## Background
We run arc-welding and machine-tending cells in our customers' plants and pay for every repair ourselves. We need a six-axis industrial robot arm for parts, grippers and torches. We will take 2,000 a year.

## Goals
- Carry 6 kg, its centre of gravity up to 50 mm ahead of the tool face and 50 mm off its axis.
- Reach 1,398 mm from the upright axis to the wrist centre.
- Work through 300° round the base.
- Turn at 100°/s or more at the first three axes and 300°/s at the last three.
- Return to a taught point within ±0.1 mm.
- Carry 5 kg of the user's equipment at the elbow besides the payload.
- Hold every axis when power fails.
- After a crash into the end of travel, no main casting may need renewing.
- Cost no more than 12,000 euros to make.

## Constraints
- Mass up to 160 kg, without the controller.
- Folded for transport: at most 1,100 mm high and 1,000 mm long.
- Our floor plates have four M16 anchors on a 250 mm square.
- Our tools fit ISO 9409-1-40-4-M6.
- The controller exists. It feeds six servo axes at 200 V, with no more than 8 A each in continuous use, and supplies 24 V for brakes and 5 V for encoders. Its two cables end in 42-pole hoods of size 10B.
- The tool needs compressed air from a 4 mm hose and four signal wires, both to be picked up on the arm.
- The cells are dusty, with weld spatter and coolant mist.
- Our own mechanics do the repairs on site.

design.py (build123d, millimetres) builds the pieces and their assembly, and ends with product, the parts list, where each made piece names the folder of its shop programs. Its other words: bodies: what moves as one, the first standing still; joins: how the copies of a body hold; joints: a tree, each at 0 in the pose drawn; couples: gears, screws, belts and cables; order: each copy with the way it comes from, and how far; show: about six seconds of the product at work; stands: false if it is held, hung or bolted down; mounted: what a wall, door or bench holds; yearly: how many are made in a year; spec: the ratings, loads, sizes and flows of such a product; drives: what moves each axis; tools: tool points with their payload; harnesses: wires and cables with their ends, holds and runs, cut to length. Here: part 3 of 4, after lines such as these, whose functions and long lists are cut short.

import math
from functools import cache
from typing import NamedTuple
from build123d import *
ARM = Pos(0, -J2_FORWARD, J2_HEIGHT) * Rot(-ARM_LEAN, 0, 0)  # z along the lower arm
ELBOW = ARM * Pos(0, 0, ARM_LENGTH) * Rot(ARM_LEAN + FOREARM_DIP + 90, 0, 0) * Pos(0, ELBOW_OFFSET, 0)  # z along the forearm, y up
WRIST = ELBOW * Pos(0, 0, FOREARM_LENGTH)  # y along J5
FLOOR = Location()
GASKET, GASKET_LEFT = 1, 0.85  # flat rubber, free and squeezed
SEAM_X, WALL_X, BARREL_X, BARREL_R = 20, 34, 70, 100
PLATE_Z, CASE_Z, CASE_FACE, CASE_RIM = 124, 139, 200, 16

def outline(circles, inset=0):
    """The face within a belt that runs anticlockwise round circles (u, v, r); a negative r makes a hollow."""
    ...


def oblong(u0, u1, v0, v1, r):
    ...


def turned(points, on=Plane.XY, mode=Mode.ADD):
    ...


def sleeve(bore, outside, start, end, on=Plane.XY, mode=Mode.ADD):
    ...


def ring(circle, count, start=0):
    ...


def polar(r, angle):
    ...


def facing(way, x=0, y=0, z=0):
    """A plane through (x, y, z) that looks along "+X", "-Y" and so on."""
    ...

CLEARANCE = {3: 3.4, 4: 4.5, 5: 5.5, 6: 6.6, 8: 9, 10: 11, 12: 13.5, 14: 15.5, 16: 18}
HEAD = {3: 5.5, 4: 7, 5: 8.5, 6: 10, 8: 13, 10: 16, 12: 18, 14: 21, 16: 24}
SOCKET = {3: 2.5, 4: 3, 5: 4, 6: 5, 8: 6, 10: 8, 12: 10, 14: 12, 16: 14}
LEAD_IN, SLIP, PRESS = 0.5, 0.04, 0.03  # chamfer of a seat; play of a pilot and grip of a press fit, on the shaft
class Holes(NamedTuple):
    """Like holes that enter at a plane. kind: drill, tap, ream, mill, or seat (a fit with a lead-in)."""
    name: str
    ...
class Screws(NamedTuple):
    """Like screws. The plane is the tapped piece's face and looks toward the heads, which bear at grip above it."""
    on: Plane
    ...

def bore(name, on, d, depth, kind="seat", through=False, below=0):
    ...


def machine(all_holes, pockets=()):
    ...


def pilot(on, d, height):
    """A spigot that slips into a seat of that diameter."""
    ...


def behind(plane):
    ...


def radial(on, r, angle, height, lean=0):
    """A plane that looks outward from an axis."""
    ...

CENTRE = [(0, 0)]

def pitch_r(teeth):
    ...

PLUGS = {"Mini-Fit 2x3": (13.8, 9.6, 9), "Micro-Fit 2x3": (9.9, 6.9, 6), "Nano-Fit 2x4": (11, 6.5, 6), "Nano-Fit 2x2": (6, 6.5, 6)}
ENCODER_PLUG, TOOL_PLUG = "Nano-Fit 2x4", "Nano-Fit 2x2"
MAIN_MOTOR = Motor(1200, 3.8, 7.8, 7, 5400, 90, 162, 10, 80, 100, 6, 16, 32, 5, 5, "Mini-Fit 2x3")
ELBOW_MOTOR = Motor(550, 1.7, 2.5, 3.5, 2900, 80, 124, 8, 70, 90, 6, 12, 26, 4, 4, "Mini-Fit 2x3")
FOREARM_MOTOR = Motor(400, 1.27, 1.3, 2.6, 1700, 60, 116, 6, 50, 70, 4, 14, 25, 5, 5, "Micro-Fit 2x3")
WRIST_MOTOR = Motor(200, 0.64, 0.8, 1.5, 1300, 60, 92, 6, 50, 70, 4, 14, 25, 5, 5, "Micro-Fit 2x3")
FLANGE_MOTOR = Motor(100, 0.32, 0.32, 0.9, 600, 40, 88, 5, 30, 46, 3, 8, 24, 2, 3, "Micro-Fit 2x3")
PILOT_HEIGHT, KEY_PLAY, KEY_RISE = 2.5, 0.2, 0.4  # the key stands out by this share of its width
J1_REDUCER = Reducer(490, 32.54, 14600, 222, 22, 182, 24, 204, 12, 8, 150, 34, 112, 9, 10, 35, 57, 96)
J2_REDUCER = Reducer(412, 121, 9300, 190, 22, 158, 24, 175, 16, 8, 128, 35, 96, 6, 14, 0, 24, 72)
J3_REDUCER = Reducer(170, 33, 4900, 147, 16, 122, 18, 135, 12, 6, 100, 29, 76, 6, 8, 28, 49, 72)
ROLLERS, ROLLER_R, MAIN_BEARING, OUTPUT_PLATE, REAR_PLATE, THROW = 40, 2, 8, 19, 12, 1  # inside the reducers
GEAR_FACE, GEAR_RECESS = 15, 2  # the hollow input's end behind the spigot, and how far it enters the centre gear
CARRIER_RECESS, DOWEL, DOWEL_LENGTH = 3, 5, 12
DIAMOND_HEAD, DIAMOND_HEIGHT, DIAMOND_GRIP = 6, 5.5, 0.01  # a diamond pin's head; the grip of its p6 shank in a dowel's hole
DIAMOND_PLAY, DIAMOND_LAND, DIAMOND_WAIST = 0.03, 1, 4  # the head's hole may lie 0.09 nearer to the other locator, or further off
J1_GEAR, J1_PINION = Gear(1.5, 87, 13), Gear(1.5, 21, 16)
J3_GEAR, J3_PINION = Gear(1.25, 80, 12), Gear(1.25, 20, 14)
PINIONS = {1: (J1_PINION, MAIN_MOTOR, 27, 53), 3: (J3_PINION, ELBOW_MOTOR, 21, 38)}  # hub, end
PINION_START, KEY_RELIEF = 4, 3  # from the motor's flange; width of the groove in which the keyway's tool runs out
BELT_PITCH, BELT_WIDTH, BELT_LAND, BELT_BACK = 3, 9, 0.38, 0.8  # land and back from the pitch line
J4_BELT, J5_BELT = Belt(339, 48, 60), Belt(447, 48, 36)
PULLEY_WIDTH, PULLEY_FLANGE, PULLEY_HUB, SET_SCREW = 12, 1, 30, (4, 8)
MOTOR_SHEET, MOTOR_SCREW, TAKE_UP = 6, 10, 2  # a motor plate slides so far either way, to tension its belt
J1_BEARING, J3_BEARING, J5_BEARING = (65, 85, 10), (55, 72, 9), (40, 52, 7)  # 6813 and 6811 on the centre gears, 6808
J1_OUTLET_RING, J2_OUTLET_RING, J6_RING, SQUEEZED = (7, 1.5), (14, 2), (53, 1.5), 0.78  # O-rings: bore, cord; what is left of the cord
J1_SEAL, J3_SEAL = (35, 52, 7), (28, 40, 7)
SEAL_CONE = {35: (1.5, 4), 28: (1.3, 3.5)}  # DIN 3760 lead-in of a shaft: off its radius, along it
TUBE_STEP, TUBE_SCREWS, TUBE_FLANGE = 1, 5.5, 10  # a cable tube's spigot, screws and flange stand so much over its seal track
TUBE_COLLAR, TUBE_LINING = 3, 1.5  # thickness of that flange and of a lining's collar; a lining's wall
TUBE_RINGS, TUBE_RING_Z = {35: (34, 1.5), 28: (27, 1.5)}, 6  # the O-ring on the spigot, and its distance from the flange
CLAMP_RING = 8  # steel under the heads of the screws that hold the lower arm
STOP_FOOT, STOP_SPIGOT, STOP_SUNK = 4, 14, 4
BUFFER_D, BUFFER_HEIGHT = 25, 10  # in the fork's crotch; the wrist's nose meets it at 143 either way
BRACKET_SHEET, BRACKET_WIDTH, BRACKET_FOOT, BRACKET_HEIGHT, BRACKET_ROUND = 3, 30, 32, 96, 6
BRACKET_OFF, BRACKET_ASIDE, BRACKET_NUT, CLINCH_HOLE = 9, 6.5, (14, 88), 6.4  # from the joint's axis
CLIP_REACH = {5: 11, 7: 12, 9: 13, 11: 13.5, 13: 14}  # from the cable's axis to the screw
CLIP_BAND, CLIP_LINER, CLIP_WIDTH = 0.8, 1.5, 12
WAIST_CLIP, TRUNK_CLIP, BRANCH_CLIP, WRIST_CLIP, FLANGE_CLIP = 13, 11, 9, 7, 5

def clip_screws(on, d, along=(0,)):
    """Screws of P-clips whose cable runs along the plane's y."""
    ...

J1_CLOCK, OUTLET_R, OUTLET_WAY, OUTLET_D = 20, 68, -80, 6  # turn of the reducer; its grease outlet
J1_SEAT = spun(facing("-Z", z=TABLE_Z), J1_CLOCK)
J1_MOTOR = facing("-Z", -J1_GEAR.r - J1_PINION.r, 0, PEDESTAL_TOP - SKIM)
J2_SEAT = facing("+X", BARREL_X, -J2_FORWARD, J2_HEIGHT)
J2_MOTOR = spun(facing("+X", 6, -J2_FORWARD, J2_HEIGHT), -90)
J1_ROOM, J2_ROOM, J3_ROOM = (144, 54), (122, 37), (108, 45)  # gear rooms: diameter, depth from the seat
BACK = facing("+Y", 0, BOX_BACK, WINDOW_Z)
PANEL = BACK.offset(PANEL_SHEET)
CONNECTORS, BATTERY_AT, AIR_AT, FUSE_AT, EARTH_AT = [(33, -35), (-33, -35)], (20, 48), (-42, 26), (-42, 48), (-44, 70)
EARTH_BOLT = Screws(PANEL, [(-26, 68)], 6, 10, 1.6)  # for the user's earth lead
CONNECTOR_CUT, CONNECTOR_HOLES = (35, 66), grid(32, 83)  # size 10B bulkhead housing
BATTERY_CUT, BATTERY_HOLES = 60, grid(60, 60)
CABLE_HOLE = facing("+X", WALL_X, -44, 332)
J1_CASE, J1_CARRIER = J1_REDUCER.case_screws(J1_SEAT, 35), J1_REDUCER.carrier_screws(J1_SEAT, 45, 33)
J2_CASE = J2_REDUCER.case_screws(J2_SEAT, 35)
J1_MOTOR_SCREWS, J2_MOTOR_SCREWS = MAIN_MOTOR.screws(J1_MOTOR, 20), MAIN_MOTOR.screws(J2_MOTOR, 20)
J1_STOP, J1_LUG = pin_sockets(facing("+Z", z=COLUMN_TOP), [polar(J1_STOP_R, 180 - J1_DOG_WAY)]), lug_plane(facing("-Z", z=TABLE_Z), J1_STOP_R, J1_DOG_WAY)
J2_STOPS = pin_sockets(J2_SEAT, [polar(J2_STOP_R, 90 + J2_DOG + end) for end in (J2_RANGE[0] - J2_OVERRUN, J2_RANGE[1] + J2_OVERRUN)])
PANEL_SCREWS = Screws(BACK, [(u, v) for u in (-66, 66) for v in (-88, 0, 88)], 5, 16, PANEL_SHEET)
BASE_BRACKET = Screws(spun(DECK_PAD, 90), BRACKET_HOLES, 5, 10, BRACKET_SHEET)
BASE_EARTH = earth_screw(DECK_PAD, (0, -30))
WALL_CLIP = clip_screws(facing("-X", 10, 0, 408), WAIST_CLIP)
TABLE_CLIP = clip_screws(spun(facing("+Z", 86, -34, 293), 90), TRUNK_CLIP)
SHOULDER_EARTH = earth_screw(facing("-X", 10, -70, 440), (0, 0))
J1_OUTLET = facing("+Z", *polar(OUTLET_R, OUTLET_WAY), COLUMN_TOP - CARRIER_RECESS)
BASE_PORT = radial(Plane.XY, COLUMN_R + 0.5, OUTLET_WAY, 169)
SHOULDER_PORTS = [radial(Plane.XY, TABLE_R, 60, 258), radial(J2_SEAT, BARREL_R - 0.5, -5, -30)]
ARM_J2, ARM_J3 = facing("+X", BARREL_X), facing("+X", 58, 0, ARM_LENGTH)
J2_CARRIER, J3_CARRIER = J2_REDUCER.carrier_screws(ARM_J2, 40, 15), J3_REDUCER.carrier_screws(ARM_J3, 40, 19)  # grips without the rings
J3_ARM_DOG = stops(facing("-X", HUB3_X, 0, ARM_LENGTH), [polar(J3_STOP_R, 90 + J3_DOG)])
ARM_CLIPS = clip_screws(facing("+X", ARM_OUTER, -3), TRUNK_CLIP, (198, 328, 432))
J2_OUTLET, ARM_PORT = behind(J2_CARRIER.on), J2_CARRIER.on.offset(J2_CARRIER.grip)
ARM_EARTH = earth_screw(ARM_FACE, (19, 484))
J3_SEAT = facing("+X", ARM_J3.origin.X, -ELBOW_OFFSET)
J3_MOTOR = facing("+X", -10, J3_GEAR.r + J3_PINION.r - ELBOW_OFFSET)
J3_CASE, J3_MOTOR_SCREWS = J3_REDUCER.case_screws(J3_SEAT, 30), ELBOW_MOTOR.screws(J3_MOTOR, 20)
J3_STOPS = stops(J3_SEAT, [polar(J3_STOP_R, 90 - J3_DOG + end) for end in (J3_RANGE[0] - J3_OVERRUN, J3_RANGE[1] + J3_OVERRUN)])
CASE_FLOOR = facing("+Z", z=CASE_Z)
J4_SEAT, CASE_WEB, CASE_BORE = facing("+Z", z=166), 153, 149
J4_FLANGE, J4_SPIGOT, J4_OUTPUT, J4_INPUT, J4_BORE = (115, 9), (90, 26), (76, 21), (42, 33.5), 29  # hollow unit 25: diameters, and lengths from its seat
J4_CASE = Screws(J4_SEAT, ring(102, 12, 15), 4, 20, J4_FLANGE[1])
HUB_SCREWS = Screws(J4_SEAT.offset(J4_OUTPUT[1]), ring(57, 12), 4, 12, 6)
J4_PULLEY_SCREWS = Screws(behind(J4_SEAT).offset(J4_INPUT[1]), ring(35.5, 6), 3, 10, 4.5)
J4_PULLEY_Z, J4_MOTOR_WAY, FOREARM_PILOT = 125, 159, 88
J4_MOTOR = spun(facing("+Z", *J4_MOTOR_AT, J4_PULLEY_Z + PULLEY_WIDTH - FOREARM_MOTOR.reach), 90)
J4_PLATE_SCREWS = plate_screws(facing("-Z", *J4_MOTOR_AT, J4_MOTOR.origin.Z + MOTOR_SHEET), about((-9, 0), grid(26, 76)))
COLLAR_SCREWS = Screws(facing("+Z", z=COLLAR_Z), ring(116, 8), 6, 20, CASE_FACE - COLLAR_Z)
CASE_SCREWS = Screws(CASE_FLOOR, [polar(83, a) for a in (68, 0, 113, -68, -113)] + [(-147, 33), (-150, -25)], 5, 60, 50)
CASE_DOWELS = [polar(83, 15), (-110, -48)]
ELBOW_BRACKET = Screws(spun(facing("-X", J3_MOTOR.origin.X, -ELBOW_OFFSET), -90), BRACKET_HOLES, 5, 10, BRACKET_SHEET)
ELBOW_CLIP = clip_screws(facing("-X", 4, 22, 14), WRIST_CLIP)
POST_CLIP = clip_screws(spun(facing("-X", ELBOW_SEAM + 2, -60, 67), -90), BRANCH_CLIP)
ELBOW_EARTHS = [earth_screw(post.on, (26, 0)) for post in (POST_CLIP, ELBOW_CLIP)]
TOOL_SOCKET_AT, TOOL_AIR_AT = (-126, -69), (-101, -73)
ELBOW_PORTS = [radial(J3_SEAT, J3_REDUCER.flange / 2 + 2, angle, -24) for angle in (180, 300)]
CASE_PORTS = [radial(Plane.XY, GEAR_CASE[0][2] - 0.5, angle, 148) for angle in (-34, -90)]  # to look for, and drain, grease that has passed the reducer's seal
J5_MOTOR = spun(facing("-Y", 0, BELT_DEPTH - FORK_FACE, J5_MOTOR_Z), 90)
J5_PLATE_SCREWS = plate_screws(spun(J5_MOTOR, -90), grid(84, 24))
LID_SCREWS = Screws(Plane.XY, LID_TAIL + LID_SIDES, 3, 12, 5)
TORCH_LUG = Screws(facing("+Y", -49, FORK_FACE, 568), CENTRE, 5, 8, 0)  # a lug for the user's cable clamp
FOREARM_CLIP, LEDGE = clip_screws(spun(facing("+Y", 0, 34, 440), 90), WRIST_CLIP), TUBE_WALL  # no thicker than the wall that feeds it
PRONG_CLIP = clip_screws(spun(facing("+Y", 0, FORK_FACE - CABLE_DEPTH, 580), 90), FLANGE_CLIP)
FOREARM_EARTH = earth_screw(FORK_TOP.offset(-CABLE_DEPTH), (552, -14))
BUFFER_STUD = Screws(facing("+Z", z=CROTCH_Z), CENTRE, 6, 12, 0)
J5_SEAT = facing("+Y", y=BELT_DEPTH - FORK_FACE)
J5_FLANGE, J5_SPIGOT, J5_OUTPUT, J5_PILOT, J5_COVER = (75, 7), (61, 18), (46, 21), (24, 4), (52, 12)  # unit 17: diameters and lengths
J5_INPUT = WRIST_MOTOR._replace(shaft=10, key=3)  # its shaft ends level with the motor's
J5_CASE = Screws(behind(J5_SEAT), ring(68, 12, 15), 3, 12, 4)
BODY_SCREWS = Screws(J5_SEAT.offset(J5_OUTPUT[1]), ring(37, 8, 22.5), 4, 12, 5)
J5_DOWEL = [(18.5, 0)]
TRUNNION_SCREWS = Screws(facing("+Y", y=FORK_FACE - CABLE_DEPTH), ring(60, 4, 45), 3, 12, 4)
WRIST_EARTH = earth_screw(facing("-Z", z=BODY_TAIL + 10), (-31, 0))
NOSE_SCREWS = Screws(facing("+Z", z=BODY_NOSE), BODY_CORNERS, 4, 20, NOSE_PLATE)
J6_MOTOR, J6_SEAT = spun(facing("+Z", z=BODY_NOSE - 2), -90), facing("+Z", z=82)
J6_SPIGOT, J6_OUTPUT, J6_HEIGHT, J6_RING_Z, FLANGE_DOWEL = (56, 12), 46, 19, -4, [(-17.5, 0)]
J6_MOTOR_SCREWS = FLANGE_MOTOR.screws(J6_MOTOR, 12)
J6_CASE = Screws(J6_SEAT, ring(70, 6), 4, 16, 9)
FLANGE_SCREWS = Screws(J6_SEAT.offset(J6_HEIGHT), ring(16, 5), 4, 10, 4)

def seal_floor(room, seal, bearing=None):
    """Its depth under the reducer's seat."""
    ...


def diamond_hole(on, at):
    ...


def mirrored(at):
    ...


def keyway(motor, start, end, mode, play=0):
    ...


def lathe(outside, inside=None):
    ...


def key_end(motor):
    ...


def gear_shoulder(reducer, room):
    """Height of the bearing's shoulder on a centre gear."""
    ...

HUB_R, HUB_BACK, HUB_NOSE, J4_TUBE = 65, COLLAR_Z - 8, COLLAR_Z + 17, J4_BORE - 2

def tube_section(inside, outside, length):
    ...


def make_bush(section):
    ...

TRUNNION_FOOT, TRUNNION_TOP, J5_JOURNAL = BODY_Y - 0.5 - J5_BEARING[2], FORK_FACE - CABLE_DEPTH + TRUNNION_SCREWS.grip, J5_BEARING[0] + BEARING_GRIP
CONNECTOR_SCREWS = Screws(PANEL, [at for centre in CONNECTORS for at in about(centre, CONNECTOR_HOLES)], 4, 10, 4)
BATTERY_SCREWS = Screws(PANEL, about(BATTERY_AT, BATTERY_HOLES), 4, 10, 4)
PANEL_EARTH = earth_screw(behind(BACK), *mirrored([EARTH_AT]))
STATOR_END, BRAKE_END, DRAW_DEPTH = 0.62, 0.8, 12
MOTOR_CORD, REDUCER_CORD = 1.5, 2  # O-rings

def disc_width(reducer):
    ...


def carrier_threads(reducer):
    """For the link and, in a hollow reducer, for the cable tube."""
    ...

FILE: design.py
def make_reducer_carrier(reducer):
    r, back, plate = (reducer.carrier - SLIP) / 2, -reducer.spigot, reducer.height - OUTPUT_PLATE
    with BuildPart() as carrier:
        hole = reducer.tube / 2 + TUBE_STEP if reducer.tube else 6
        lathe([(r, plate), (r, reducer.height, LEAD_IN)], [(hole, plate), (hole, reducer.height, LEAD_IN)])
        sleeve(reducer.sun + 0.1, 2 * r, back, back + REAR_PLATE)
        if reducer.tube:
            sleeve(0, reducer.sun + 4.1, back + 2.95, back + 8.05, mode=Mode.SUBTRACT)  # race of the input's bearing
        with BuildSketch(Plane.XY.offset(back + 1)):  # posts through the discs
            with PolarLocations(reducer.crank_circle / 2, 3, 90):
                Circle(0.08 * reducer.carrier)
        extrude(amount=plate - back)
        with BuildSketch(Plane.XY.offset(back)):  # crankshaft bearings
            with PolarLocations(reducer.crank_circle / 2, 3, 30):
                Circle(0.05 * reducer.carrier)
        extrude(amount=plate - back + 0.5, mode=Mode.SUBTRACT)
        face = Plane.XY.offset(reducer.height)
        machine([*carrier_threads(reducer), diamond_hole(face, mirrored(reducer.dowel(face).at))])
        if reducer is J1_REDUCER:
            machine([Holes("grease outlet", face, [polar(OUTLET_R, -OUTLET_WAY - J1_CLOCK)], OUTLET_D, OUTPUT_PLATE)])
    return carrier.part


def make_reducer_disc(reducer):
    """A cycloid disc, drawn on centre with its lobes clear of the pins."""
    r = reducer.body / 2 - 7 - ROLLER_R - 0.2
    with BuildPart() as disc:
        with BuildSketch():
            Circle(r)
            Circle(max(reducer.tube / 2 + 4, 8), mode=Mode.SUBTRACT)
            with PolarLocations(r + 1.5, ROLLERS - 1):
                Circle(ROLLER_R + 1.5, mode=Mode.SUBTRACT)
            with PolarLocations(reducer.crank_circle / 2, 3, 90):
                Circle(0.08 * reducer.carrier + 2 * THROW, mode=Mode.SUBTRACT)
            with PolarLocations(reducer.crank_circle / 2, 3, 30):
                Circle(0.07 * reducer.carrier + THROW + 0.02, mode=Mode.SUBTRACT)
        extrude(amount=disc_width(reducer) - 1)
    return disc.part


def make_reducer_crank(reducer):
    back, width = -reducer.spigot, disc_width(reducer)
    with BuildPart() as crank:
        sleeve(0, 0.1 * reducer.carrier, back - 10, reducer.height - OUTPUT_PLATE + 0.5)
        sleeve(0, reducer.crank_circle - reducer.sun - 0.6, back - 10, back - 2)  # planet gear
        for k, way in enumerate((-1, 1)):
            sleeve(0, 0.14 * reducer.carrier, k * width, (k + 1) * width, facing("+Z", way * THROW, 0, back + REAR_PLATE))
    return crank.part


def make_reducer_bearing(reducer):
    return make_bush(tube_section(reducer.carrier - SLIP, reducer.body - 8 - 0.06, MAIN_BEARING - 0.05))


def make_reducer_input(reducer):
    back = -reducer.spigot
    with BuildPart() as sun:
        if reducer.tube:
            sleeve(reducer.tube + 2, reducer.sun - SLIP, back - GEAR_FACE, back + REAR_PLATE - 1)
            sleeve(reducer.tube + 2, reducer.sun + 4, back + 3, back + 8)  # its row of balls
            machine([reducer.gear_screws(Plane.XY).tapped("gear screws", 9)])
        else:
            flange = J2_MOTOR.origin.X - J2_SEAT.origin.X
            track, (off, along), end = J3_SEAL[0] / 2, SEAL_CONE[J3_SEAL[0]], back - 10.2  # the teeth pass the seal's lip untouched
            lathe([(track, flange + PINION_START, 1), (track, end - along), (track - off, end), (reducer.sun / 2, end), (reducer.sun / 2, back + REAR_PLATE - 1)])
            sleeve(0, CLEARANCE[MAIN_MOTOR.draw_m], flange, 0, mode=Mode.SUBTRACT)
            sleeve(0, MAIN_MOTOR.shaft, flange, flange + MAIN_MOTOR.reach, mode=Mode.SUBTRACT)
            keyway(MAIN_MOTOR, flange, flange + key_end(MAIN_MOTOR) + 1, Mode.SUBTRACT, KEY_PLAY)
    return sun.part


def race(r, z, play=0):
    """A crossed roller bearing or a row of balls, as a vee on a shaft or in its bore."""
    return [(r + play, z - 3 - play), (r + 3 + 2 * play, z), (r + play, z + 3 + play)]


J4_CUP, J4_SHAFT, J5_CUP = 30.5, 17.5, 22.8  # radii
J4_OUTPUT_THREADS = HUB_SCREWS._replace(on=Plane.XY.offset(J4_OUTPUT[1])).tapped("output", 8)
J4_INPUT_THREADS = J4_PULLEY_SCREWS._replace(on=facing("-Z", z=-J4_INPUT[1])).tapped("pulley", 7)
J5_THREADS = BODY_SCREWS._replace(on=Plane.XY.offset(J5_OUTPUT[1])).tapped("output", 9)


def make_j4_reducer_housing():
    r, back, (flange, thick), output, shaft = (J4_SPIGOT[0] - SLIP) / 2, -J4_SPIGOT[1], J4_FLANGE, J4_OUTPUT[0] / 2, J4_INPUT[0] / 2
    with BuildPart() as housing:
        lathe([(r, back, 1), (r, 0), (flange / 2, 0, LEAD_IN), (flange / 2, thick, LEAD_IN), (r, thick), (r, thick + 4, LEAD_IN)],
              [(shaft + 0.02, back), *race(shaft, -22, 0.02), (shaft + 0.02, -18), (J4_CUP + 0.1, -18), (J4_CUP + 0.1, 1), (output + 0.02, 1), *race(output, 7, 0.02), (output + 0.02, thick + 4)])
        machine(J4_CASE._replace(on=Plane.XY).clear("screws"))
    return housing.part


def make_j4_flexspline():
    r, top = (J4_OUTPUT[0] - SLIP) / 2, J4_OUTPUT[1]
    with BuildPart() as cup:
        lathe([(J4_CUP, -16), (J4_CUP, 2), (r, 2), *race(r, 7), (r, top, LEAD_IN)], [(J4_CUP - 0.8, -16), (J4_CUP - 0.8, 8), (J4_SHAFT + 0.04, 8), *race(J4_SHAFT, 13, 0.04), (J4_SHAFT + 0.04, top)])
        machine([J4_OUTPUT_THREADS])
    return cup.part


def make_j4_wave_generator():
    r, end, top = (J4_INPUT[0] - SLIP) / 2, -J4_INPUT[1], J4_OUTPUT[1] - 1
    with BuildPart() as shaft:
        lathe([(r, end, LEAD_IN), *race(r, -22), (r, -16), (J4_CUP - 0.9, -16), (J4_CUP - 0.9, -7), (J4_SHAFT, -7), *race(J4_SHAFT, 13), (J4_SHAFT, top)], [(J4_BORE / 2, end), (J4_BORE / 2, top)])
        machine([J4_INPUT_THREADS])
    return shaft.part


def make_j5_reducer_housing():
    r, (flange, thick), (cover, back), output, shaft = (J5_SPIGOT[0] - SLIP) / 2, J5_FLANGE, J5_COVER, J5_OUTPUT[0] / 2, J5_INPUT.shaft / 2 + 1
    with BuildPart() as housing:
        lathe([(cover / 2, -back, 1), (cover / 2, -thick), (flange / 2, -thick), (flange / 2, 0, LEAD_IN), (r, 0), (r, J5_SPIGOT[1], LEAD_IN)],
              [(shaft + 0.04, -back), *race(shaft, -8.5, 0.04), (shaft + 0.04, -5), (output + 0.02, -5), *race(output, 14, 0.02), (output + 0.02, J5_SPIGOT[1])])
        sleeve(flange - 13.5, flange + 2, -thick, -J5_CASE.grip, mode=Mode.SUBTRACT)  # a step for the screws' heads
        machine(J5_CASE._replace(on=facing("-Z")).clear("screws"))
    return housing.part


def make_j5_flexspline():
    r, top, shaft = (J5_OUTPUT[0] - SLIP) / 2, J5_OUTPUT[1], J5_INPUT.shaft / 2
    with BuildPart() as cup:
        lathe([(J5_CUP, -4), (J5_CUP, 10), (r, 10), *race(r, 14), (r, top, LEAD_IN)],
              [(J5_CUP - 0.8, -4), (J5_CUP - 0.8, 10), (shaft + 0.04, 10), *race(shaft, 14, 0.04), (shaft + 0.04, top - 2), (0, top - 2), (0, top)])
        pilot(J5_THREADS.on, *J5_PILOT)
        machine([J5_THREADS, diamond_hole(J5_THREADS.on, J5_DOWEL)])
    return cup.part

def make_j5_wave_generator():
    """Its shaft runs in the unit's cover and in its output."""
    r, end = J5_INPUT.shaft / 2, -J5_INPUT.reach
    with BuildPart() as shaft:
        lathe([(r - 0.01, end, LEAD_IN), (r - 0.01, end + PULLEY_WIDTH), (r + 1, end + PULLEY_WIDTH), *race(r + 1, -8.5), (r + 1, -4), (J5_CUP - 0.9, -4), (J5_CUP - 0.9, 3), (r, 3), *race(r, 14), (r, 18)])
        keyway(J5_INPUT, end + 1, end + PULLEY_WIDTH - 1, Mode.ADD)
    return shaft.part


def pulley(teeth, start, flanges=2):
    """HTD 3M; each groove is drawn as one arc."""
    r = pitch_r(teeth) - BELT_LAND
    with BuildPart() as wheel:
        with BuildSketch(Plane.XY.offset(start)):
            Circle(r)
            with PolarLocations(r - 0.3, teeth):
                Circle(0.95, mode=Mode.SUBTRACT)
        extrude(amount=PULLEY_WIDTH)
        for z in (start, start + PULLEY_WIDTH - PULLEY_FLANGE)[:flanges]:
            sleeve(0, 2 * r + 4, z, z + PULLEY_FLANGE)
    return wheel.part


def set_screw_hole(motor, z, r):
    """Opposite the key, from the outside of a pulley into its bore."""
    return Holes("set screw", radial(Plane.XY, r, 180, z), CENTRE, SET_SCREW[0], r - motor.shaft / 2 + 1, "tap", True)


MOTOR_PULLEY_THREAD = set_screw_hole(WRIST_MOTOR, 10, PULLEY_HUB / 2)
J5_PULLEY_THREAD = set_screw_hole(J5_INPUT, PULLEY_WIDTH / 2 - J5_INPUT.reach, 17)


def make_keyed_pulley(teeth, motor, start, thread, hub=0):
    with BuildPart() as wheel:
        add(pulley(teeth, start, 1 if hub else 2))
        if hub:
            sleeve(0, PULLEY_HUB, start - hub, start)
        machine([bore("bore", facing("-Z", z=start - hub), motor.shaft, hub + PULLEY_WIDTH, through=True), thread])
        keyway(motor, start - hub, start + PULLEY_WIDTH, Mode.SUBTRACT, KEY_PLAY)
    return wheel.part


def make_motor_pulley():
    """It has one flange, and so slips into its belt."""
    start = WRIST_MOTOR.reach - PULLEY_WIDTH
    return make_keyed_pulley(J5_BELT.driver, WRIST_MOTOR, start, MOTOR_PULLEY_THREAD, start - PINION_START + 1)


def make_j5_pulley():
    return make_keyed_pulley(J5_BELT.driven, J5_INPUT, -J5_INPUT.reach, J5_PULLEY_THREAD)


def make_j4_pulley():
    seat, web, front = J4_PULLEY_SCREWS.on.origin.Z, J4_PULLEY_SCREWS.grip, J4_PULLEY_Z + PULLEY_WIDTH
    with BuildPart() as wheel:
        add(pulley(J4_BELT.driven, J4_PULLEY_Z))
        sleeve(0, J4_BORE, J4_PULLEY_Z, front, mode=Mode.SUBTRACT)
        sleeve(0, J4_INPUT[0] + 1, J4_PULLEY_Z, seat - web, mode=Mode.SUBTRACT)
        machine([bore("register", Plane.XY.offset(front), J4_INPUT[0], front - seat), *J4_PULLEY_SCREWS.clear("screws")])
    return wheel.part


def make_belt(belt):
    """From the reducer's axis along x to the motor's; its teeth aren't drawn."""
    wheels = [(0, 0, pitch_r(belt.driven)), (belt.centres, 0, pitch_r(belt.driver))]
    with BuildPart() as loop:
        extrude(outline(wheels, -BELT_BACK) - outline(wheels, BELT_LAND), BELT_WIDTH / 2, both=True)
    return loop.part


def make_j6_reducer_housing():
    """Circular spline and outer ring of the crossed roller bearing."""
    r, back = (J6_SPIGOT[0] - SLIP) / 2, 1 - J6_SPIGOT[1]
    with BuildPart() as housing:
        lathe([(r, back, LEAD_IN), (r, 0), (39.5, 0, LEAD_IN), (39.5, J6_CASE.grip, LEAD_IN), (30.5, J6_CASE.grip), (30.5, J6_HEIGHT - 3)],
              [(J6_OUTPUT / 2 + 0.02, back), (J6_OUTPUT / 2 + 0.02, 8.95), (J6_OUTPUT / 2 + 3.07, 12), (J6_OUTPUT / 2 + 0.02, 15.05), (J6_OUTPUT / 2 + 0.02, J6_HEIGHT - 3)])
        cord = J6_RING[1]
        sleeve(J6_SPIGOT[0] - 2 * SQUEEZED * cord, J6_SPIGOT[0] + 2, J6_RING_Z - 0.7 * cord, J6_RING_Z + 0.7 * cord, mode=Mode.SUBTRACT)
        machine(J6_CASE._replace(on=Plane.XY).clear("screws"))
    return housing.part


J6_THREADS = FLANGE_SCREWS._replace(on=Plane.XY.offset(J6_HEIGHT)).tapped("output", 8)


def make_j6_flexspline():
    r, back = (J6_OUTPUT - SLIP) / 2, 2 - J6_SPIGOT[1]
    with BuildPart() as cup:
        lathe([(r - 0.2, back), (r - 0.2, 8), (r, 8), (r, 9), (r + 3, 12), (r, 15), (r, J6_HEIGHT, LEAD_IN)], [(r - 1, back), (r - 1, 8), (0, 8), (0, J6_HEIGHT)])
        machine([J6_THREADS, diamond_hole(J6_THREADS.on, FLANGE_DOWEL)])
    return cup.part


def make_j6_wave_generator():
    flange, back = J6_MOTOR.origin.Z - J6_SEAT.origin.Z, 2 - J6_SPIGOT[1]
    with BuildPart() as plug:
        lathe([(9, flange + PINION_START), (9, back), (J6_OUTPUT / 2 - 1.1, back), (J6_OUTPUT / 2 - 1.1, back + 7)])
        sleeve(0, CLEARANCE[FLANGE_MOTOR.draw_m], flange, 0, mode=Mode.SUBTRACT)
        sleeve(0, FLANGE_MOTOR.shaft, flange, flange + FLANGE_MOTOR.reach, mode=Mode.SUBTRACT)
        keyway(FLANGE_MOTOR, flange, flange + key_end(FLANGE_MOTOR) + 1, Mode.SUBTRACT, KEY_PLAY)
    return plug.part


def make_bearing_inner(d, outside, width):
    r = d / 2 + 0.16 * (outside - d)
    return make_bush(([(r, 0), (r, width)], [(d / 2, 0, 0.3), (d / 2, width, 0.3)]))


def make_bearing_outer(d, outside, width):
    """With the balls and seals, which stand back from the faces."""
    near, far = d / 2 + 0.16 * (outside - d) + 0.03, outside / 2 - 0.14 * (outside - d)
    return make_bush(([(outside / 2, 0, 0.3), (outside / 2, width, 0.3)], [(far, 0), (far, 0.3), (near, 0.3), (near, width - 0.3), (far, width - 0.3), (far, width)]))


def make_shaft_seal(d, outside, width):
    """DIN 3760 A; the oil side is at +z."""
    r, room = d / 2, (outside - d) / 2
    case = [(0.93, 0), (1, 0.1), (1, 0.9), (0.93, 1), (0.72, 1), (0.72, 0.28)]
    edge = [(0.3, 0.28), (0.25, 0.42), (0.4, 0.6), (0.36, 0.88), (0.23, 0.95), (0, 0.72), (0.2, 0.28), (0.22, 0)]
    with BuildPart() as seal:
        turned([(r + a * room, b * width) for a, b in case] + [(r + a * width, b * width) for a, b in edge])
    return seal.part


def make_o_ring(d, cord):
    """As sold, so it stands into its seat by its squeeze."""
    with BuildPart() as o_ring:
        Torus((d + cord) / 2, cord / 2)
    return o_ring.part


def make_wrist_buffer():
    r = BUFFER_STUD.m / 2
    return make_bush(([(r, -BUFFER_STUD.length, 0.6), (r, 0), (BUFFER_D / 2, 0), (BUFFER_D / 2, BUFFER_HEIGHT)], None))


def hexagon(across, start, end, mode=Mode.ADD):
    extrude(Plane.XY.offset(start) * Face(Wire.make_polygon(ring(across / math.cos(math.pi / 6), 6))), end - start, mode=mode)


def make_cap_screw(m, length):
    with BuildPart() as screw:
        lathe([(m / 2, -length), (m / 2, 0), (HEAD[m] / 2, 0), (HEAD[m] / 2, m, 0.1 * m)])
        hexagon(SOCKET[m], 0.45 * m, m, Mode.SUBTRACT)
    return screw.part


def make_button_screw(m, length):
    with BuildPart() as screw:
        with BuildSketch(Plane.XZ):
            with BuildLine():
                sides = Polyline((0.39 * m, 0.55 * m), (0, 0.55 * m), (0, 0), (0.95 * m, 0), (0.95 * m, 0.08 * m))
                RadiusArc(sides @ 0, sides @ 1, 1.1 * m)
            make_face()
        revolve(axis=Axis.Z)
        sleeve(0, m, -length, 0)
        hexagon(SOCKET[m - 1], 0.22 * m, m, Mode.SUBTRACT)
    return screw.part


def make_set_screw(m, length):
    with BuildPart() as screw:
        lathe([(m / 2, -length, 0.12 * m), (m / 2, 0)])
        hexagon(m / 2, -3, 0, Mode.SUBTRACT)
    return screw.part


WASHER = {5: (10, 1), 6: (12, 1.6)}  # outside, thickness
WASHERED = {"Earth screw": BASE_EARTH, "Plate screw": J4_PLATE_SCREWS, "Earth bolt": EARTH_BOLT}


def make_washered_screw(screw):
    """The washer is captive, and is drawn as one with its screw."""
    outside, thickness = WASHER[screw.m]
    with BuildPart() as both:
        add((make_cap_screw if screw.standard == "ISO4762" else make_button_screw)(screw.m, screw.length))
        sleeve(0, outside, -thickness, 0)
    return both.part


def make_dowel():
    return make_bush(([(DOWEL / 2, 0, 0.5), (DOWEL / 2, DOWEL_LENGTH, 0.5)], None))


def make_diamond_pin():
    """Its shank is pressed in up to the head, which a blind hole shuts in. The head bears on two lands, at +y and -y, and is relieved along x."""
    shank, head, neck = (DOWEL + DIAMOND_GRIP) / 2, (DIAMOND_HEAD - DIAMOND_PLAY) / 2, DOWEL_LENGTH / 2
    with BuildPart() as pin:
        lathe([(shank, 0, LEAD_IN), (shank, neck), (head, neck), (head, neck + DIAMOND_HEIGHT, LEAD_IN)])
        with BuildSketch(Plane.XY.offset(neck)):
            x, y = DIAMOND_LAND / 2, math.sqrt(head ** 2 - (DIAMOND_LAND / 2) ** 2)
            Polygon((x, -y), (x, -DOWEL), (DOWEL, 0), (x, DOWEL), (x, y), (DIAMOND_WAIST / 2, 0), align=None)
            mirror(about=Plane.YZ)
        extrude(amount=DIAMOND_HEIGHT, mode=Mode.SUBTRACT)
    return pin.part


def make_grease_plug():
    """Its taper of 1 in 16 is left off."""
    with BuildPart() as plug:
        lathe([(4, -8, 0.6), (4, 0, 0.3)])
        hexagon(4, -4, 0, Mode.SUBTRACT)
    return plug.part


def clip_height(d):
    return d / 2 + CLIP_LINER + CLIP_BAND


def make_p_clip(d):
    """The cable runs along y; band and rubber lining are one solid."""
    with BuildPart() as clip:
        with BuildSketch(Plane.XZ):
            Rectangle(CLIP_REACH[d] + 6, 2 * CLIP_BAND, align=Align.MIN)
            with Locations((0, clip_height(d))):
                Circle(clip_height(d))
                Circle(d / 2, mode=Mode.SUBTRACT)
        extrude(amount=CLIP_WIDTH / 2, both=True)
        with Locations((CLIP_REACH[d], 0)):
            Cylinder(2.65, 4, mode=Mode.SUBTRACT)
        fillet(clip.edges().filter_by(Axis.Z).group_by(Axis.X)[-1], 0.4 * CLIP_WIDTH)
    return clip.part


def make_clinch_nut():
    return make_bush(([(CLINCH_HOLE / 2, -0.9), (CLINCH_HOLE / 2, 0), (4.35, 0), (4.35, 2)], [(2.5, -0.9), (2.5, 2)]))


CONNECTOR_TAIL, FITTING_TAIL, FUSE_TAIL = 12, 19, 28


def make_connector():
    """Bulkhead housing 10B with a 42-pole crimp insert and the studs for the hood's levers."""
    with BuildPart() as connector:
        with BuildSketch():
            RectangleRounded(43, 93, 4)
            with Locations(*CONNECTOR_HOLES):
                Circle(2.25, mode=Mode.SUBTRACT)
        extrude(amount=4)
        extrude(outline(oblong(-21, 21, -36.5, 36.5, 4)), 28)
        extrude(outline(oblong(-17, 17, -32, 32, 3)), -CONNECTOR_TAIL)
        extrude(Plane.XY.offset(28) * outline(oblong(-18, 18, -33.5, 33.5, 2)), -14, mode=Mode.SUBTRACT)
        with BuildSketch(Plane.XY.offset(14)):
            with GridLocations(4.5, 7, 6, 7):
                Circle(0.8)
        extrude(amount=9)
        with Locations(*[(u * 22, v * 16, 18) for u in (-1, 1) for v in (-1, 1)]):
            Cylinder(3, 5, rotation=(0, 90, 0))
    return connector.part


CELL_D, CELL_LENGTH, CELL_AT, BOX_RIM = 26.2, 50, ring(38.4, 4, 45), 10
BATTERY_LID_SCREW = Screws(Plane(PANEL.location * Pos(*BATTERY_AT, BOX_RIM)), CENTRE, 4, 10, 4)
BATTERY_THREAD = Holes("lid", Plane.XY.offset(BOX_RIM), CENTRE, 4, 9, "tap", True)


def make_battery_box():
    with BuildPart() as box:
        with BuildSketch():
            RectangleRounded(70, 70, 5)
            with Locations(*BATTERY_HOLES):
                Circle(2.25, mode=Mode.SUBTRACT)
        extrude(amount=4)
        with BuildSketch(Plane.XY.offset(BOX_RIM)):
            RectangleRounded(BATTERY_CUT - 1, BATTERY_CUT - 1, 16)
        extrude(amount=-CELL_LENGTH - 3)
        machine([Holes("cells", Plane.XY.offset(BOX_RIM), CELL_AT, CELL_D + 0.4, CELL_LENGTH), BATTERY_THREAD])
    return box.part


def make_battery_lid():
    with BuildPart() as lid:
        with BuildSketch():
            RectangleRounded(BATTERY_CUT - 1, BATTERY_CUT - 1, 16)
            Circle(2.25, mode=Mode.SUBTRACT)
        extrude(amount=4)
        chamfer(lid.faces().sort_by(Axis.Z)[-1].outer_wire().edges(), 1)
    return lid.part


def make_cell():
    return make_bush(([(CELL_D / 2, 0, 0.5), (CELL_D / 2, CELL_LENGTH - 1.5, 0.5), (3.5, CELL_LENGTH - 1.5), (3.5, CELL_LENGTH)], None))


def make_air_fitting():
    """Bulkhead union for a 4 mm tube, M12 x 1."""
    with BuildPart() as fitting:
        lathe([(5, -FITTING_TAIL), (5, -16), (6, -16, 0.6), (6, 11), (5, 11), (5, 14)])
        hexagon(14, 0, 5)
        sleeve(0, 4, -FITTING_TAIL, 14, mode=Mode.SUBTRACT)
    return fitting.part


def make_fuse_holder():
    with BuildPart() as holder:
        lathe([(5, -FUSE_TAIL), (5, -16), (6, -16, 0.6), (6, 0), (6.5, 0), (6.5, 9, 0.8)])
        hexagon(14, 0, 3)
        with Locations((0, 0, 9)):
            Box(9, 1.2, 3, mode=Mode.SUBTRACT)
    return holder.part


def make_tool_socket():
    with BuildPart() as socket:
        lathe([(6, -FITTING_TAIL, 0.6), (6, 0), (7.2, 0), (7.2, 11, 0.5)])
        hexagon(15, 0, 4)
        sleeve(8.4, 12, 3, 11, mode=Mode.SUBTRACT)
        machine([Holes("contacts", Plane.XY.offset(11), ring(5, 4, 45), 1.1, 6)])
        with Locations((0, 0, -FITTING_TAIL)):
            Box(*[size + 0.3 for size in PLUGS[TOOL_PLUG]], align=(Align.CENTER, Align.CENTER, Align.MIN), mode=Mode.SUBTRACT)
    return socket.part


# ---------------------------------------------------------------- places, bodies and order of assembly
PLACES, BODIES, JOINS, FASTENERS = {}, {"base": []}, [], {}


def fit(piece, body, *places):
    """Gives a body copies of a piece, and returns their names."""
    known = PLACES.setdefault(piece, [])
    names = [f"{piece}-{len(known) + k + 1}" for k in range(len(places))]
    known += places
    BODIES.setdefault(body, []).extend(names)
    return names


def join(how, names, to):
    JOINS.extend([name, to, how] for name in names)
    return names


def spot(place, *at):
    return [round(v, 3) for v in (place * Pos(*at or (0, 0, 0))).position]


def way(place, *along):
    return [round(v, 6) for v in (place * Pos(*along or (0, 0, 1))).position - place.position]


def put(names, source, travel=60):
    return [{"put": names, "from": source, "travel": travel}]


def group(name, steps, source, travel):
    first = next(k for k, step in enumerate(steps) if "put" in step)
    steps[first] = {"put": steps[first]["put"]}
    return [{"group": name, "steps": steps}, *put([f"@{name}"], source, travel)]


def screw_in(frame, screws, body, travel=0):
    """With a travel of their own, the screws go in one by one."""
    name = f"{'Cap' if screws.standard == 'ISO4762' else 'Button'} screw M{screws.m}x{screws.length}"
    FASTENERS[name] = {"bought": f"{screws.standard} M{screws.m}x{screws.length}", "finish": "blackened steel"}
    names, source = fit(name, body, *[frame * place for place in screws.places()]), way(frame * screws.on.location)
    return [step for one in names for step in put([one], source, travel)] if travel else put(names, source, screws.length + 5)


def meshed(place, gear, mate, mate_gear):
    """The place, turned so that the gear's teeth lie in its mate's gaps."""
    seen, back = (mate.inverse() * place).position, (place.inverse() * mate).position
    sense = round(Vector(way(place)).dot(Vector(way(mate))))
    phase = sense * math.degrees(math.atan2(seen.Y, seen.X)) * mate_gear.teeth
    return place * Rot(0, 0, math.degrees(math.atan2(back.Y, back.X)) - (180 - phase) / gear.teeth)


FLIP = Rot(180, 0, 0)
MOTORS = {"Main motor": MAIN_MOTOR, "Elbow motor": ELBOW_MOTOR, "Forearm motor": FOREARM_MOTOR, "Wrist motor": WRIST_MOTOR, "Flange motor": FLANGE_MOTOR}
REDUCERS = {"J1 reducer": J1_REDUCER, "J2 reducer": J2_REDUCER, "J3 reducer": J3_REDUCER}
DRIVEN_BY, SOCKETS, ENDS, HOLDS = {}, {}, {}, {}


def draw_screw(motor, place, end, body):
    """It draws a pinion that ends so far from the motor's flange onto the shaft."""
    grip = end - motor.reach
    return screw_in(place, Screws(Plane.XY.offset(motor.reach), CENTRE, motor.draw_m, 10 * round((grip + 9) / 10), grip), body)


def last(steps):
    return steps[-1]["put"][-1]


def motor_unit(axis, name, place, turned_to, body):
    motor = MOTORS[name]
    journal = motor.shaft / 2 + 1
    DRIVEN_BY[axis] = fit(f"{name} stator", body, place) + fit(f"{name} rotor", f"J{axis} rotor", turned_to)
    SOCKETS[axis] = (motor, place)
    unit = DRIVEN_BY[axis] + fit(f"{name} bearing", body, place * Pos(0, 0, -2 - journal), place * Pos(0, 0, -STATOR_END * motor.length - journal))
    return unit + fit(f"{name} brake", body, place) + fit(f"{name} encoder", body, place) + fit(f"{name} encoder board", body, place)


def fit_motor(axis, name, frame, on, screws, body, mate=None, travel=0):
    motor, place, spin = MOTORS[name], frame * on.location, f"J{axis} rotor"
    turned_to = meshed(place, PINIONS[axis][0], *mate) if mate else KEYED_IN[axis]
    steps = put(motor_unit(axis, name, place, turned_to, body), way(place)) + put(fit(f"{name} O-ring", body, place * Pos(0, 0, -0.28 * MOTOR_CORD)), way(place))
    if mate:
        steps += put(fit(f"J{axis} pinion", spin, turned_to), way(place)) + draw_screw(motor, place, PINIONS[axis][3], spin)
    elif axis == 2:
        end = J2_SEAT.origin.X - J2_REDUCER.spigot + REAR_PLATE - 1 - J2_MOTOR.origin.X
        steps += put(fit("J2 reducer input", spin, J2_SEAT.location), way(place)) + draw_screw(motor, place, end, spin)
    return group(f"J{axis} motor", steps, way(place * FLIP), motor.length + 40) + screw_in(frame, screws, body, travel)


def fit_pulley(piece, place, thread, body, source):
    screw = place * thread.on.offset(SET_SCREW[1] + 1 - thread.depth).location
    return put(fit(piece, body, place), source) + put(fit("Set screw", body, screw), way(screw), 15)


def fit_washered(piece, frame, screws, body):
    return put(fit(piece, body, *[frame * place for place in screws.places()]), way(frame * screws.on.location), 22)


def fit_clamp_ring(axis, screws):
    ring_on = put(fit(f"J{axis} clamp ring", "lower arm", ARM * screws.on.offset(screws.grip).location), LEFT)
    return ring_on + screw_in(ARM, screws._replace(grip=screws.grip + CLAMP_RING), "lower arm")


def fit_cable_tube(axis, reducer, carrier, body):
    """It takes its lining and O-ring on the bench and is screwed on, so that no press loads the reducer's bearings."""
    face, name = Plane.XY.offset(reducer.height), f"J{axis} cable tube"
    tube = carrier * face.location * FLIP
    steps = put(fit(name, body, tube), way(carrier)) + put(join("snap", fit(f"J{axis} lining", body, tube * Pos(0, 0, -TUBE_COLLAR)), f"{name}-1"), way(carrier), 140)
    steps += put(fit(f"J{axis} tube O-ring", body, tube * Pos(0, 0, TUBE_RING_Z)), way(tube), 140)
    return group(f"J{axis} lined tube", steps, way(carrier), 140) + screw_in(carrier, reducer.tube_screws(face), body)


def fit_reducer(axis, frame, seat, screws, body, output, carrier, room, seal, bearing=None):
    """The case and its seat are on the body; the carrier stands as the output link does."""
    name, place = f"J{axis} reducer", frame * seat.location
    reducer, spin = REDUCERS[name], f"J{axis} centre gear" if bearing else f"J{axis} rotor"
    back, plate = -reducer.spigot, reducer.height - OUTPUT_PLATE
    unit = fit(f"{name} case", body, place) + fit(f"{name} carrier", output, carrier) + (fit(f"{name} input", spin, place) if bearing else [])
    unit += fit(f"{name} disc", output, *[carrier * Pos(0, 0, back + REAR_PLATE + 0.5 + k * disc_width(reducer)) for k in (0, 1)])
    unit += fit(f"{name} crank", output, *[carrier * Pos(*at) for at in ring(reducer.crank_circle, 3, 30)])
    unit += fit(f"{name} main bearing", output, place * Pos(0, 0, back + REAR_PLATE - 1 - MAIN_BEARING), place * Pos(0, 0, plate + 1.05))
    steps = put(unit, way(place)) + put(fit(f"{name} O-ring", body, place * Pos(0, 0, -5)), way(place * FLIP))
    if bearing:
        gear = centre_gear_place(reducer, place)
        steps += put(fit(spin, spin, gear), way(gear)) + screw_in(frame, reducer.gear_screws(seat), spin)
        steps += fit_bearing(f"J{axis} gear bearing", gear * Pos(0, 0, gear_shoulder(reducer, room)), spin, body, way(gear), 60, f"{spin}-1")
        steps += fit_cable_tube(axis, reducer, carrier, output)
    lip_seal = fit(f"Oil seal {seal[0]}", body, place * Pos(0, 0, -seal_floor(room, seal, bearing)))
    return put(join("press", lip_seal, BODIES[body][0]), way(place), 80) + group(name, steps, way(place), 110) + screw_in(frame, screws, body)


def centre_gear_place(reducer, seat):
    return seat * Pos(0, 0, GEAR_RECESS - reducer.spigot - GEAR_FACE) * FLIP


def fit_pins(sockets, body, buffer):
    places, source = [sockets.on.location * Pos(*at) for at in sockets.at], way(sockets.on.location)
    pins, buffers = join("press", fit("Stop pin", body, *places), BODIES[body][0]), fit(buffer, body, *places)
    JOINS.extend([a, b, "press"] for a, b in zip(buffers, pins))
    return put(pins, source) + put(buffers, source)


def fit_stops(frame, screws, body):
    places, source = [frame * place for place in screws.places(0)], way(frame * screws.on.location)
    posts, buffers = fit("Stop post", body, *places), fit("Stop sleeve", body, *[place * Pos(0, 0, STOP_FOOT) for place in places])
    JOINS.extend([a, b, "glue"] for a, b in zip(buffers, posts))
    return put(posts, source) + screw_in(frame, screws, body) + put(buffers, source)


def fit_plugs(frame, ports, body):
    return [step for on in ports for step in put(fit("Grease plug", body, frame * on.location), way(frame * on.location), 15)]


def fit_bracket(frame, screws, body):
    place = frame * screws.on.location
    bracket, nut = fit("Cable bracket", body, place), place * facing("+X", BRACKET_OFF + BRACKET_SHEET, *BRACKET_NUT).location
    steps = put(bracket, way(place)) + put(join("press", fit("Clinch nut", body, nut), bracket[0]), way(nut))
    return group(f"{body} bracket", steps, way(place), 60) + screw_in(frame, screws, body)


def bracket_clip(foot, d):
    aside, height = BRACKET_NUT
    return clip_screws(Plane(foot.on.location * facing("-X", BRACKET_OFF, aside - CLIP_REACH[d], height).location), d)._replace(length=6)


def terminal(on, by, place, at, out=(0, 0, -1), **more):
    return {"on": on, "by": by, "at": spot(place, *at), "out": way(place, *out), "row": way(place, 1, 0, 0), **more}


def fit_earth(end, on, frame, screw, body, out):
    """It clamps a ring terminal of the harness, whose leads leave that way."""
    place, steps = frame * screw.places(0)[0], fit_washered("Earth screw", frame, screw, body)
    ENDS[end] = terminal(on, "ring M5", place, (0, 0, 0), out, row=way(place), after=last(steps))
    return steps


def fit_outlet_ring(axis, place, o_ring, body):
    return put(fit(f"J{axis} outlet O-ring", body, place * Pos(0, 0, -SQUEEZED * o_ring[1] / 2)), way(place))


def fit_dowel(face, at, body, piece):
    """It is m6."""
    return put(join("press", fit(f"Dowel {DOWEL}x{DOWEL_LENGTH}", body, face * Pos(*at, -DOWEL_LENGTH / 2)), piece), way(face))


def fit_diamond_pin(face, at, body, piece, other=(0, 0)):
    """It is pressed into the piece whose face this is, with its lands square to the line from the other locator."""
    turn = math.degrees(math.atan2(at[1] - other[1], at[0] - other[0]))
    return put(join("press", fit("Diamond pin", body, face * Pos(*at, -DOWEL_LENGTH / 2) * Rot(0, 0, turn)), piece), way(face))


def fit_carrier_pin(frame, reducer, seat, body, piece):
    """The carrier's pilot centres the link, and this pin clocks it."""
    hole = reducer.dowel(seat)
    return fit_diamond_pin(frame * hole.on.location, *hole.at, body, piece)


def fit_clips(holds, frame, screws, d, body, travel=50):
    """They are bent round the harness and screwed down."""
    places = [frame * screws.on.location * Pos(0, v) for _, v in screws.at]
    clips = fit(f"P-clip {d}", body, *places)
    steps = put(clips, way(places[0]), travel) + screw_in(frame, screws, body, travel)
    HOLDS.update({hold: {"by": clip, "at": spot(place, 0, 0, clip_height(d)), "along": way(place, 0, 1, 0), "after": last(steps)} for hold, clip, place in zip(holds, clips, places)})
    return steps


def fit_bearing(name, place, inner, outer, source, travel, shaft):
    rings = fit(f"{name} inner ring", inner, place) + fit(f"{name} outer ring", outer, place)
    join("press", rings[:1], shaft)
    return put(rings, source, travel)


def fit_strips(frame, body, *pieces):
    return [{"put": join("glue", fit(piece, body, frame), BODIES[body][0]), "in_place": "wound"} for piece in pieces]


def fit_fork_cover(piece, face):
    place = ELBOW * face.offset(GASKET_LEFT).location
    return put(fit("Fork gasket", "forearm", ELBOW * face.location), way(place)) + put(fit(piece, "forearm", place), way(place)) + screw_in(place, LID_SCREWS, "forearm", 40)


UP, LEFT, RIGHT, REAR = [0, 0, 1], [1, 0, 0], [-1, 0, 0], [0, 1, 0]
AHEAD, ASTERN, ABOVE, BELOW = way(ELBOW), way(ELBOW * FLIP), way(ELBOW, 0, 1, 0), way(ELBOW, 0, -1, 0)
KEYED_IN = {2: J2_MOTOR.location * Rot(0, 0, 90), 6: WRIST * J6_MOTOR.location * Rot(0, 0, 90)}  # these motors' keys enter their reducers

ORDER = [{"put": fit("Base", "base", FLOOR)}, *fit_plugs(FLOOR, [BASE_PORT], "base"), *fit_pins(J1_STOP, "base", "Waist stop sleeve")]
ORDER += fit_carrier_pin(FLOOR, J1_REDUCER, J1_SEAT, "base", "Base-1") + fit_outlet_ring(1, J1_OUTLET.location, J1_OUTLET_RING, "base")

# J1 and J2
ORDER += group("shoulder", [
    *put(fit("Shoulder", "shoulder", FLOOR), UP), *fit_plugs(FLOOR, SHOULDER_PORTS, "shoulder"),
    *fit_reducer(1, FLOOR, J1_SEAT, J1_CASE, "shoulder", "base", J1_SEAT.location, J1_ROOM, J1_SEAL, J1_BEARING)], UP, 60)
ORDER += screw_in(FLOOR, J1_CARRIER, "base") + fit_bracket(FLOOR, BASE_BRACKET, "base")
ORDER += fit_reducer(2, FLOOR, J2_SEAT, J2_CASE, "shoulder", "lower arm", ARM * ARM_J2.location, J2_ROOM, J3_SEAL)
ORDER += fit_pins(J2_STOPS, "shoulder", "Pin sleeve")
ORDER += group("lower arm", [
    *put(fit("Lower arm", "lower arm", ARM), LEFT),
    *fit_carrier_pin(ARM, J2_REDUCER, ARM_J2, "lower arm", "Lower arm-1"), *fit_carrier_pin(ARM, J3_REDUCER, ARM_J3, "lower arm", "Lower arm-1"),
    *fit_stops(ARM, J3_ARM_DOG, "lower arm"), *fit_plugs(ARM, [ARM_PORT], "lower arm"), *fit_outlet_ring(2, ARM * J2_OUTLET.location, J2_OUTLET_RING, "lower arm")], LEFT, 80)
ORDER += fit_clamp_ring(2, J2_CARRIER) + fit_motor(2, "Main motor", FLOOR, J2_MOTOR, J2_MOTOR_SCREWS, "shoulder")

# J3
ORDER += group("elbow", [
    *put(fit("Elbow casing", "elbow", ELBOW), RIGHT), *fit_plugs(ELBOW, ELBOW_PORTS, "elbow"),
    *fit_reducer(3, ELBOW, J3_SEAT, J3_CASE, "elbow", "lower arm", ARM * ARM_J3.location, J3_ROOM, J3_SEAL, J3_BEARING), *fit_stops(ELBOW, J3_STOPS, "elbow")], RIGHT, 80)
ORDER += fit_clamp_ring(3, J3_CARRIER) + fit_bracket(ELBOW, ELBOW_BRACKET, "elbow")
ORDER += put(fit("Tool socket", "elbow", ELBOW * Pos(*TOOL_SOCKET_AT, CASE_Z)) + fit("Air fitting", "elbow", ELBOW * Pos(*TOOL_AIR_AT, CASE_Z)), AHEAD)

# J4; the belt is hung on the reducer's pulley before the gear case goes on
j4_seat, j4_motor, j4_plate = [ELBOW * on.location for on in (J4_SEAT, J4_MOTOR, J4_PLATE_SCREWS.on)]
ORDER += fit_dowel(ELBOW * CASE_FLOOR.location, CASE_DOWELS[0], "elbow", "Elbow casing-1")
ORDER += fit_diamond_pin(ELBOW * CASE_FLOOR.location, CASE_DOWELS[1], "elbow", "Elbow casing-1", CASE_DOWELS[0])
ORDER += group("gear case", [
    *put(fit("Gear case", "elbow", ELBOW), AHEAD), *fit_plugs(ELBOW, CASE_PORTS, "elbow"),
    *put(fit("J4 reducer housing", "elbow", j4_seat) + fit("J4 flexspline", "forearm", j4_seat) + fit("J4 wave generator", "J4 input", j4_seat), AHEAD, 80), *screw_in(ELBOW, J4_CASE, "elbow"),
    *put(fit("J4 pulley", "J4 input", ELBOW), ASTERN), *screw_in(ELBOW, J4_PULLEY_SCREWS, "J4 input"),
    *group("J4 lined hub", [
        *put(fit("J4 hub", "forearm", ELBOW), AHEAD),
        *put(join("snap", join("press", fit("J4 lining", "forearm", ELBOW * Pos(0, 0, HUB_NOSE) * FLIP), "J4 hub-1"), "J4 hub-1"), AHEAD, 100)], AHEAD, 100),
    *screw_in(ELBOW, HUB_SCREWS, "forearm"),
    {"put": fit("J4 belt", "elbow", ELBOW * Pos(0, 0, J4_PULLEY_Z + PULLEY_WIDTH / 2) * Rot(0, 0, J4_MOTOR_WAY)), "in_place": "wound"}], AHEAD, 60)
ORDER += screw_in(ELBOW, CASE_SCREWS, "elbow")  # on liquid gasket, which isn't drawn
ORDER += put(fit("Forearm", "forearm", ELBOW), AHEAD) + screw_in(ELBOW, COLLAR_SCREWS, "forearm", 60) + screw_in(ELBOW, TORCH_LUG, "forearm")

# J5
j5_seat, j5_motor, j5_plate, j5_axis = WRIST * J5_SEAT.location, ELBOW * J5_MOTOR.location, ELBOW * J5_PLATE_SCREWS.on.location, WRIST * facing("+Y").location
ORDER += put(fit("Wrist buffer", "forearm", ELBOW * BUFFER_STUD.on.location), AHEAD, 160)
ORDER += group("wrist body", [*put(fit("Wrist body", "wrist", WRIST), AHEAD), *fit_diamond_pin(WRIST * behind(BODY_SCREWS.on).location, *J5_DOWEL, "wrist", "Wrist body-1")], AHEAD, 120)
ORDER += group("J5 reducer", [
    *put(fit("J5 reducer housing", "forearm", j5_seat) + fit("J5 flexspline", "wrist", j5_seat) + fit("J5 wave generator", "J5 input", j5_seat), BELOW),
    *fit_pulley("J5 pulley", j5_seat, J5_PULLEY_THREAD, "J5 input", BELOW)], BELOW, 60)
ORDER += screw_in(WRIST, J5_CASE, "forearm") + screw_in(WRIST, BODY_SCREWS, "wrist", 100)
ORDER += group("J5 trunnion", [*put(fit("J5 trunnion", "forearm", j5_axis), ABOVE),
                               *fit_bearing("J5 bearing", j5_axis * Pos(0, 0, TRUNNION_FOOT), "forearm", "wrist", BELOW, 60, "J5 trunnion-1")], ABOVE, 60)
ORDER += screw_in(WRIST, TRUNNION_SCREWS, "forearm") + put(fit("J5 motor plate", "forearm", j5_plate), BELOW) + fit_washered("Plate screw", ELBOW, J5_PLATE_SCREWS, "forearm")
ORDER += put(motor_unit(5, "Wrist motor", j5_motor, j5_motor * Rot(0, 0, 90), "forearm"), ABOVE, 150) + screw_in(ELBOW, WRIST_MOTOR.screws(J5_MOTOR, MOTOR_SCREW), "forearm", 125)
ORDER += fit_pulley("Motor pulley", j5_motor * Rot(0, 0, 90), MOTOR_PULLEY_THREAD, "J5 rotor", BELOW)
ORDER += [{"put": fit("J5 belt", "forearm", j5_seat * Pos(0, 0, PULLEY_WIDTH / 2 - J5_INPUT.reach) * Rot(0, 0, 180)), "in_place": "wound"}]

# J6
j6_seat = WRIST * J6_SEAT.location
ORDER += group("J6 unit", [
    *put(fit("Wrist nose", "wrist", WRIST), AHEAD), *fit_motor(6, "Flange motor", WRIST, J6_MOTOR, J6_MOTOR_SCREWS, "wrist"),
    *put(fit("J6 wave generator", "J6 rotor", j6_seat), AHEAD), *draw_screw(FLANGE_MOTOR, WRIST * J6_MOTOR.location, FLANGE_MOTOR.reach + 2, "J6 rotor"),
    *group("J6 reducer", [
        *put(fit("J6 reducer housing", "wrist", j6_seat) + fit("J6 flexspline", "flange", j6_seat), AHEAD),
        *put(fit("J6 reducer O-ring", "wrist", j6_seat * Pos(0, 0, J6_RING_Z)), ASTERN)], AHEAD, 60),
    *screw_in(WRIST, J6_CASE, "wrist")], AHEAD, 110)
ORDER += screw_in(WRIST, NOSE_SCREWS, "wrist")
ORDER += group("tool flange", [*put(fit("Tool flange", "flange", WRIST), AHEAD), *fit_diamond_pin(WRIST * behind(FLANGE_SCREWS.on).location, *FLANGE_DOWEL, "flange", "Tool flange-1")], AHEAD, 40)
ORDER += screw_in(WRIST, FLANGE_SCREWS, "flange")

# The harnesses are threaded in. Their clips are closed with each joint in the middle of its range, so that they twist as far one way as the other
THREADED, grommet = last(ORDER), CABLE_HOLE.location * Pos(0, 0, (SEAM_X - WALL_X) / 2)
ORDER += fit_earth("base earth", "Base-1", FLOOR, BASE_EARTH, "base", (0.4, -0.9, 0)) + fit_clips(["base clip"], FLOOR, bracket_clip(BASE_BRACKET, WAIST_CLIP), WAIST_CLIP, "base")
ORDER += fit_earth("shoulder earth", "Shoulder-1", FLOOR, SHOULDER_EARTH, "shoulder", (0.8, -0.6, 0)) + fit_clips(["wall clip"], FLOOR, WALL_CLIP, WAIST_CLIP, "shoulder")
ORDER += put(join("glue", fit("Cable liner", "shoulder", grommet), "Shoulder-1"), LEFT) + fit_clips(["table clip"], FLOOR, TABLE_CLIP, TRUNK_CLIP, "shoulder")
ORDER += fit_earth("arm earth", "Lower arm-1", ARM, ARM_EARTH, "lower arm", (-0.6, -0.8, 0)) + fit_clips([f"arm clip {k}" for k in (1, 2, 3)], ARM, ARM_CLIPS, TRUNK_CLIP, "lower arm")
ORDER += fit_clips(["J3 clip"], ELBOW, bracket_clip(ELBOW_BRACKET, TRUNK_CLIP), TRUNK_CLIP, "elbow") + fit_clips(["post clip"], ELBOW, POST_CLIP, BRANCH_CLIP, "elbow", 130)
ORDER += fit_earth("elbow earth", "Elbow casing-1", ELBOW, ELBOW_EARTHS[0], "elbow", (0, 1, 0)) + fit_earth("J4 earth", "Elbow casing-1", ELBOW, ELBOW_EARTHS[1], "elbow", (0, -1, 0))
ORDER += fit_clips(["elbow clip"], ELBOW, ELBOW_CLIP, WRIST_CLIP, "elbow", 170) + fit_clips(["forearm clip"], ELBOW, FOREARM_CLIP, WRIST_CLIP, "forearm")
ORDER += fit_earth("forearm earth", "Forearm-1", ELBOW, FOREARM_EARTH, "forearm", (-1, 0, 0)) + fit_clips(["prong clip"], ELBOW, PRONG_CLIP, FLANGE_CLIP, "forearm")
ORDER += fit_earth("wrist earth", "Wrist body-1", WRIST, WRIST_EARTH, "wrist", (1, 0, 0))
ORDER += fit_motor(1, "Main motor", FLOOR, J1_MOTOR, J1_MOTOR_SCREWS, "shoulder", (centre_gear_place(J1_REDUCER, J1_SEAT.location), J1_GEAR), travel=200)
ORDER += group("J4 motor", [
    *put(motor_unit(4, "Forearm motor", j4_motor, j4_motor, "elbow"), AHEAD), *put(fit("J4 motor plate", "elbow", j4_plate), AHEAD),
    *screw_in(ELBOW, FOREARM_MOTOR.screws(J4_MOTOR, MOTOR_SCREW), "elbow"), *fit_pulley("Motor pulley", j4_motor, MOTOR_PULLEY_THREAD, "J4 rotor", AHEAD)], ASTERN, 0)
ORDER[-1] = {"put": ["@J4 motor"], "path": [way(ELBOW, 0, 0, -21), [-120, 0, 0]]}
ORDER += fit_washered("Plate screw", ELBOW, J4_PLATE_SCREWS, "elbow")  # the J3 motor would stand in the driver's way; until it is in, the forearm lies on a trestle
ORDER += fit_motor(3, "Elbow motor", ELBOW, J3_MOTOR, J3_MOTOR_SCREWS, "elbow", (centre_gear_place(J3_REDUCER, ELBOW * J3_SEAT.location), J3_GEAR), travel=150)

# Connector plate and covers
battery = PANEL.location * Pos(*BATTERY_AT)
ORDER += group("connector plate", [
    *put(fit("Connector plate", "base", BACK.location), REAR),
    *put(fit("Base connector", "base", *[PANEL.location * Pos(*at) for at in CONNECTORS]), REAR), *screw_in(FLOOR, CONNECTOR_SCREWS, "base"),
    *put(fit("Battery box", "base", battery), REAR), *screw_in(FLOOR, BATTERY_SCREWS, "base"), *put(fit("Air fitting", "base", PANEL.location * Pos(*AIR_AT)), REAR),
    *put(fit("Fuse holder", "base", PANEL.location * Pos(*FUSE_AT)), REAR), *fit_earth("plate earth", "Connector plate-1", FLOOR, PANEL_EARTH, "base", (-0.6, 0.8, 0))], REAR, 60)
del ENDS["plate earth"]["after"]  # it is made with the plate held off
ORDER += screw_in(FLOOR, PANEL_SCREWS, "base") + fit_washered("Earth bolt", FLOOR, EARTH_BOLT, "base")
ORDER += put(fit("Cell", "base", *[battery * Pos(u, v, BOX_RIM) * (FLIP if k % 2 else Pos(0, 0, -CELL_LENGTH)) for k, (u, v) in enumerate(CELL_AT)]), REAR)
ORDER += put(fit("Battery lid", "base", BATTERY_LID_SCREW.on.location), REAR) + screw_in(FLOOR, BATTERY_LID_SCREW, "base")
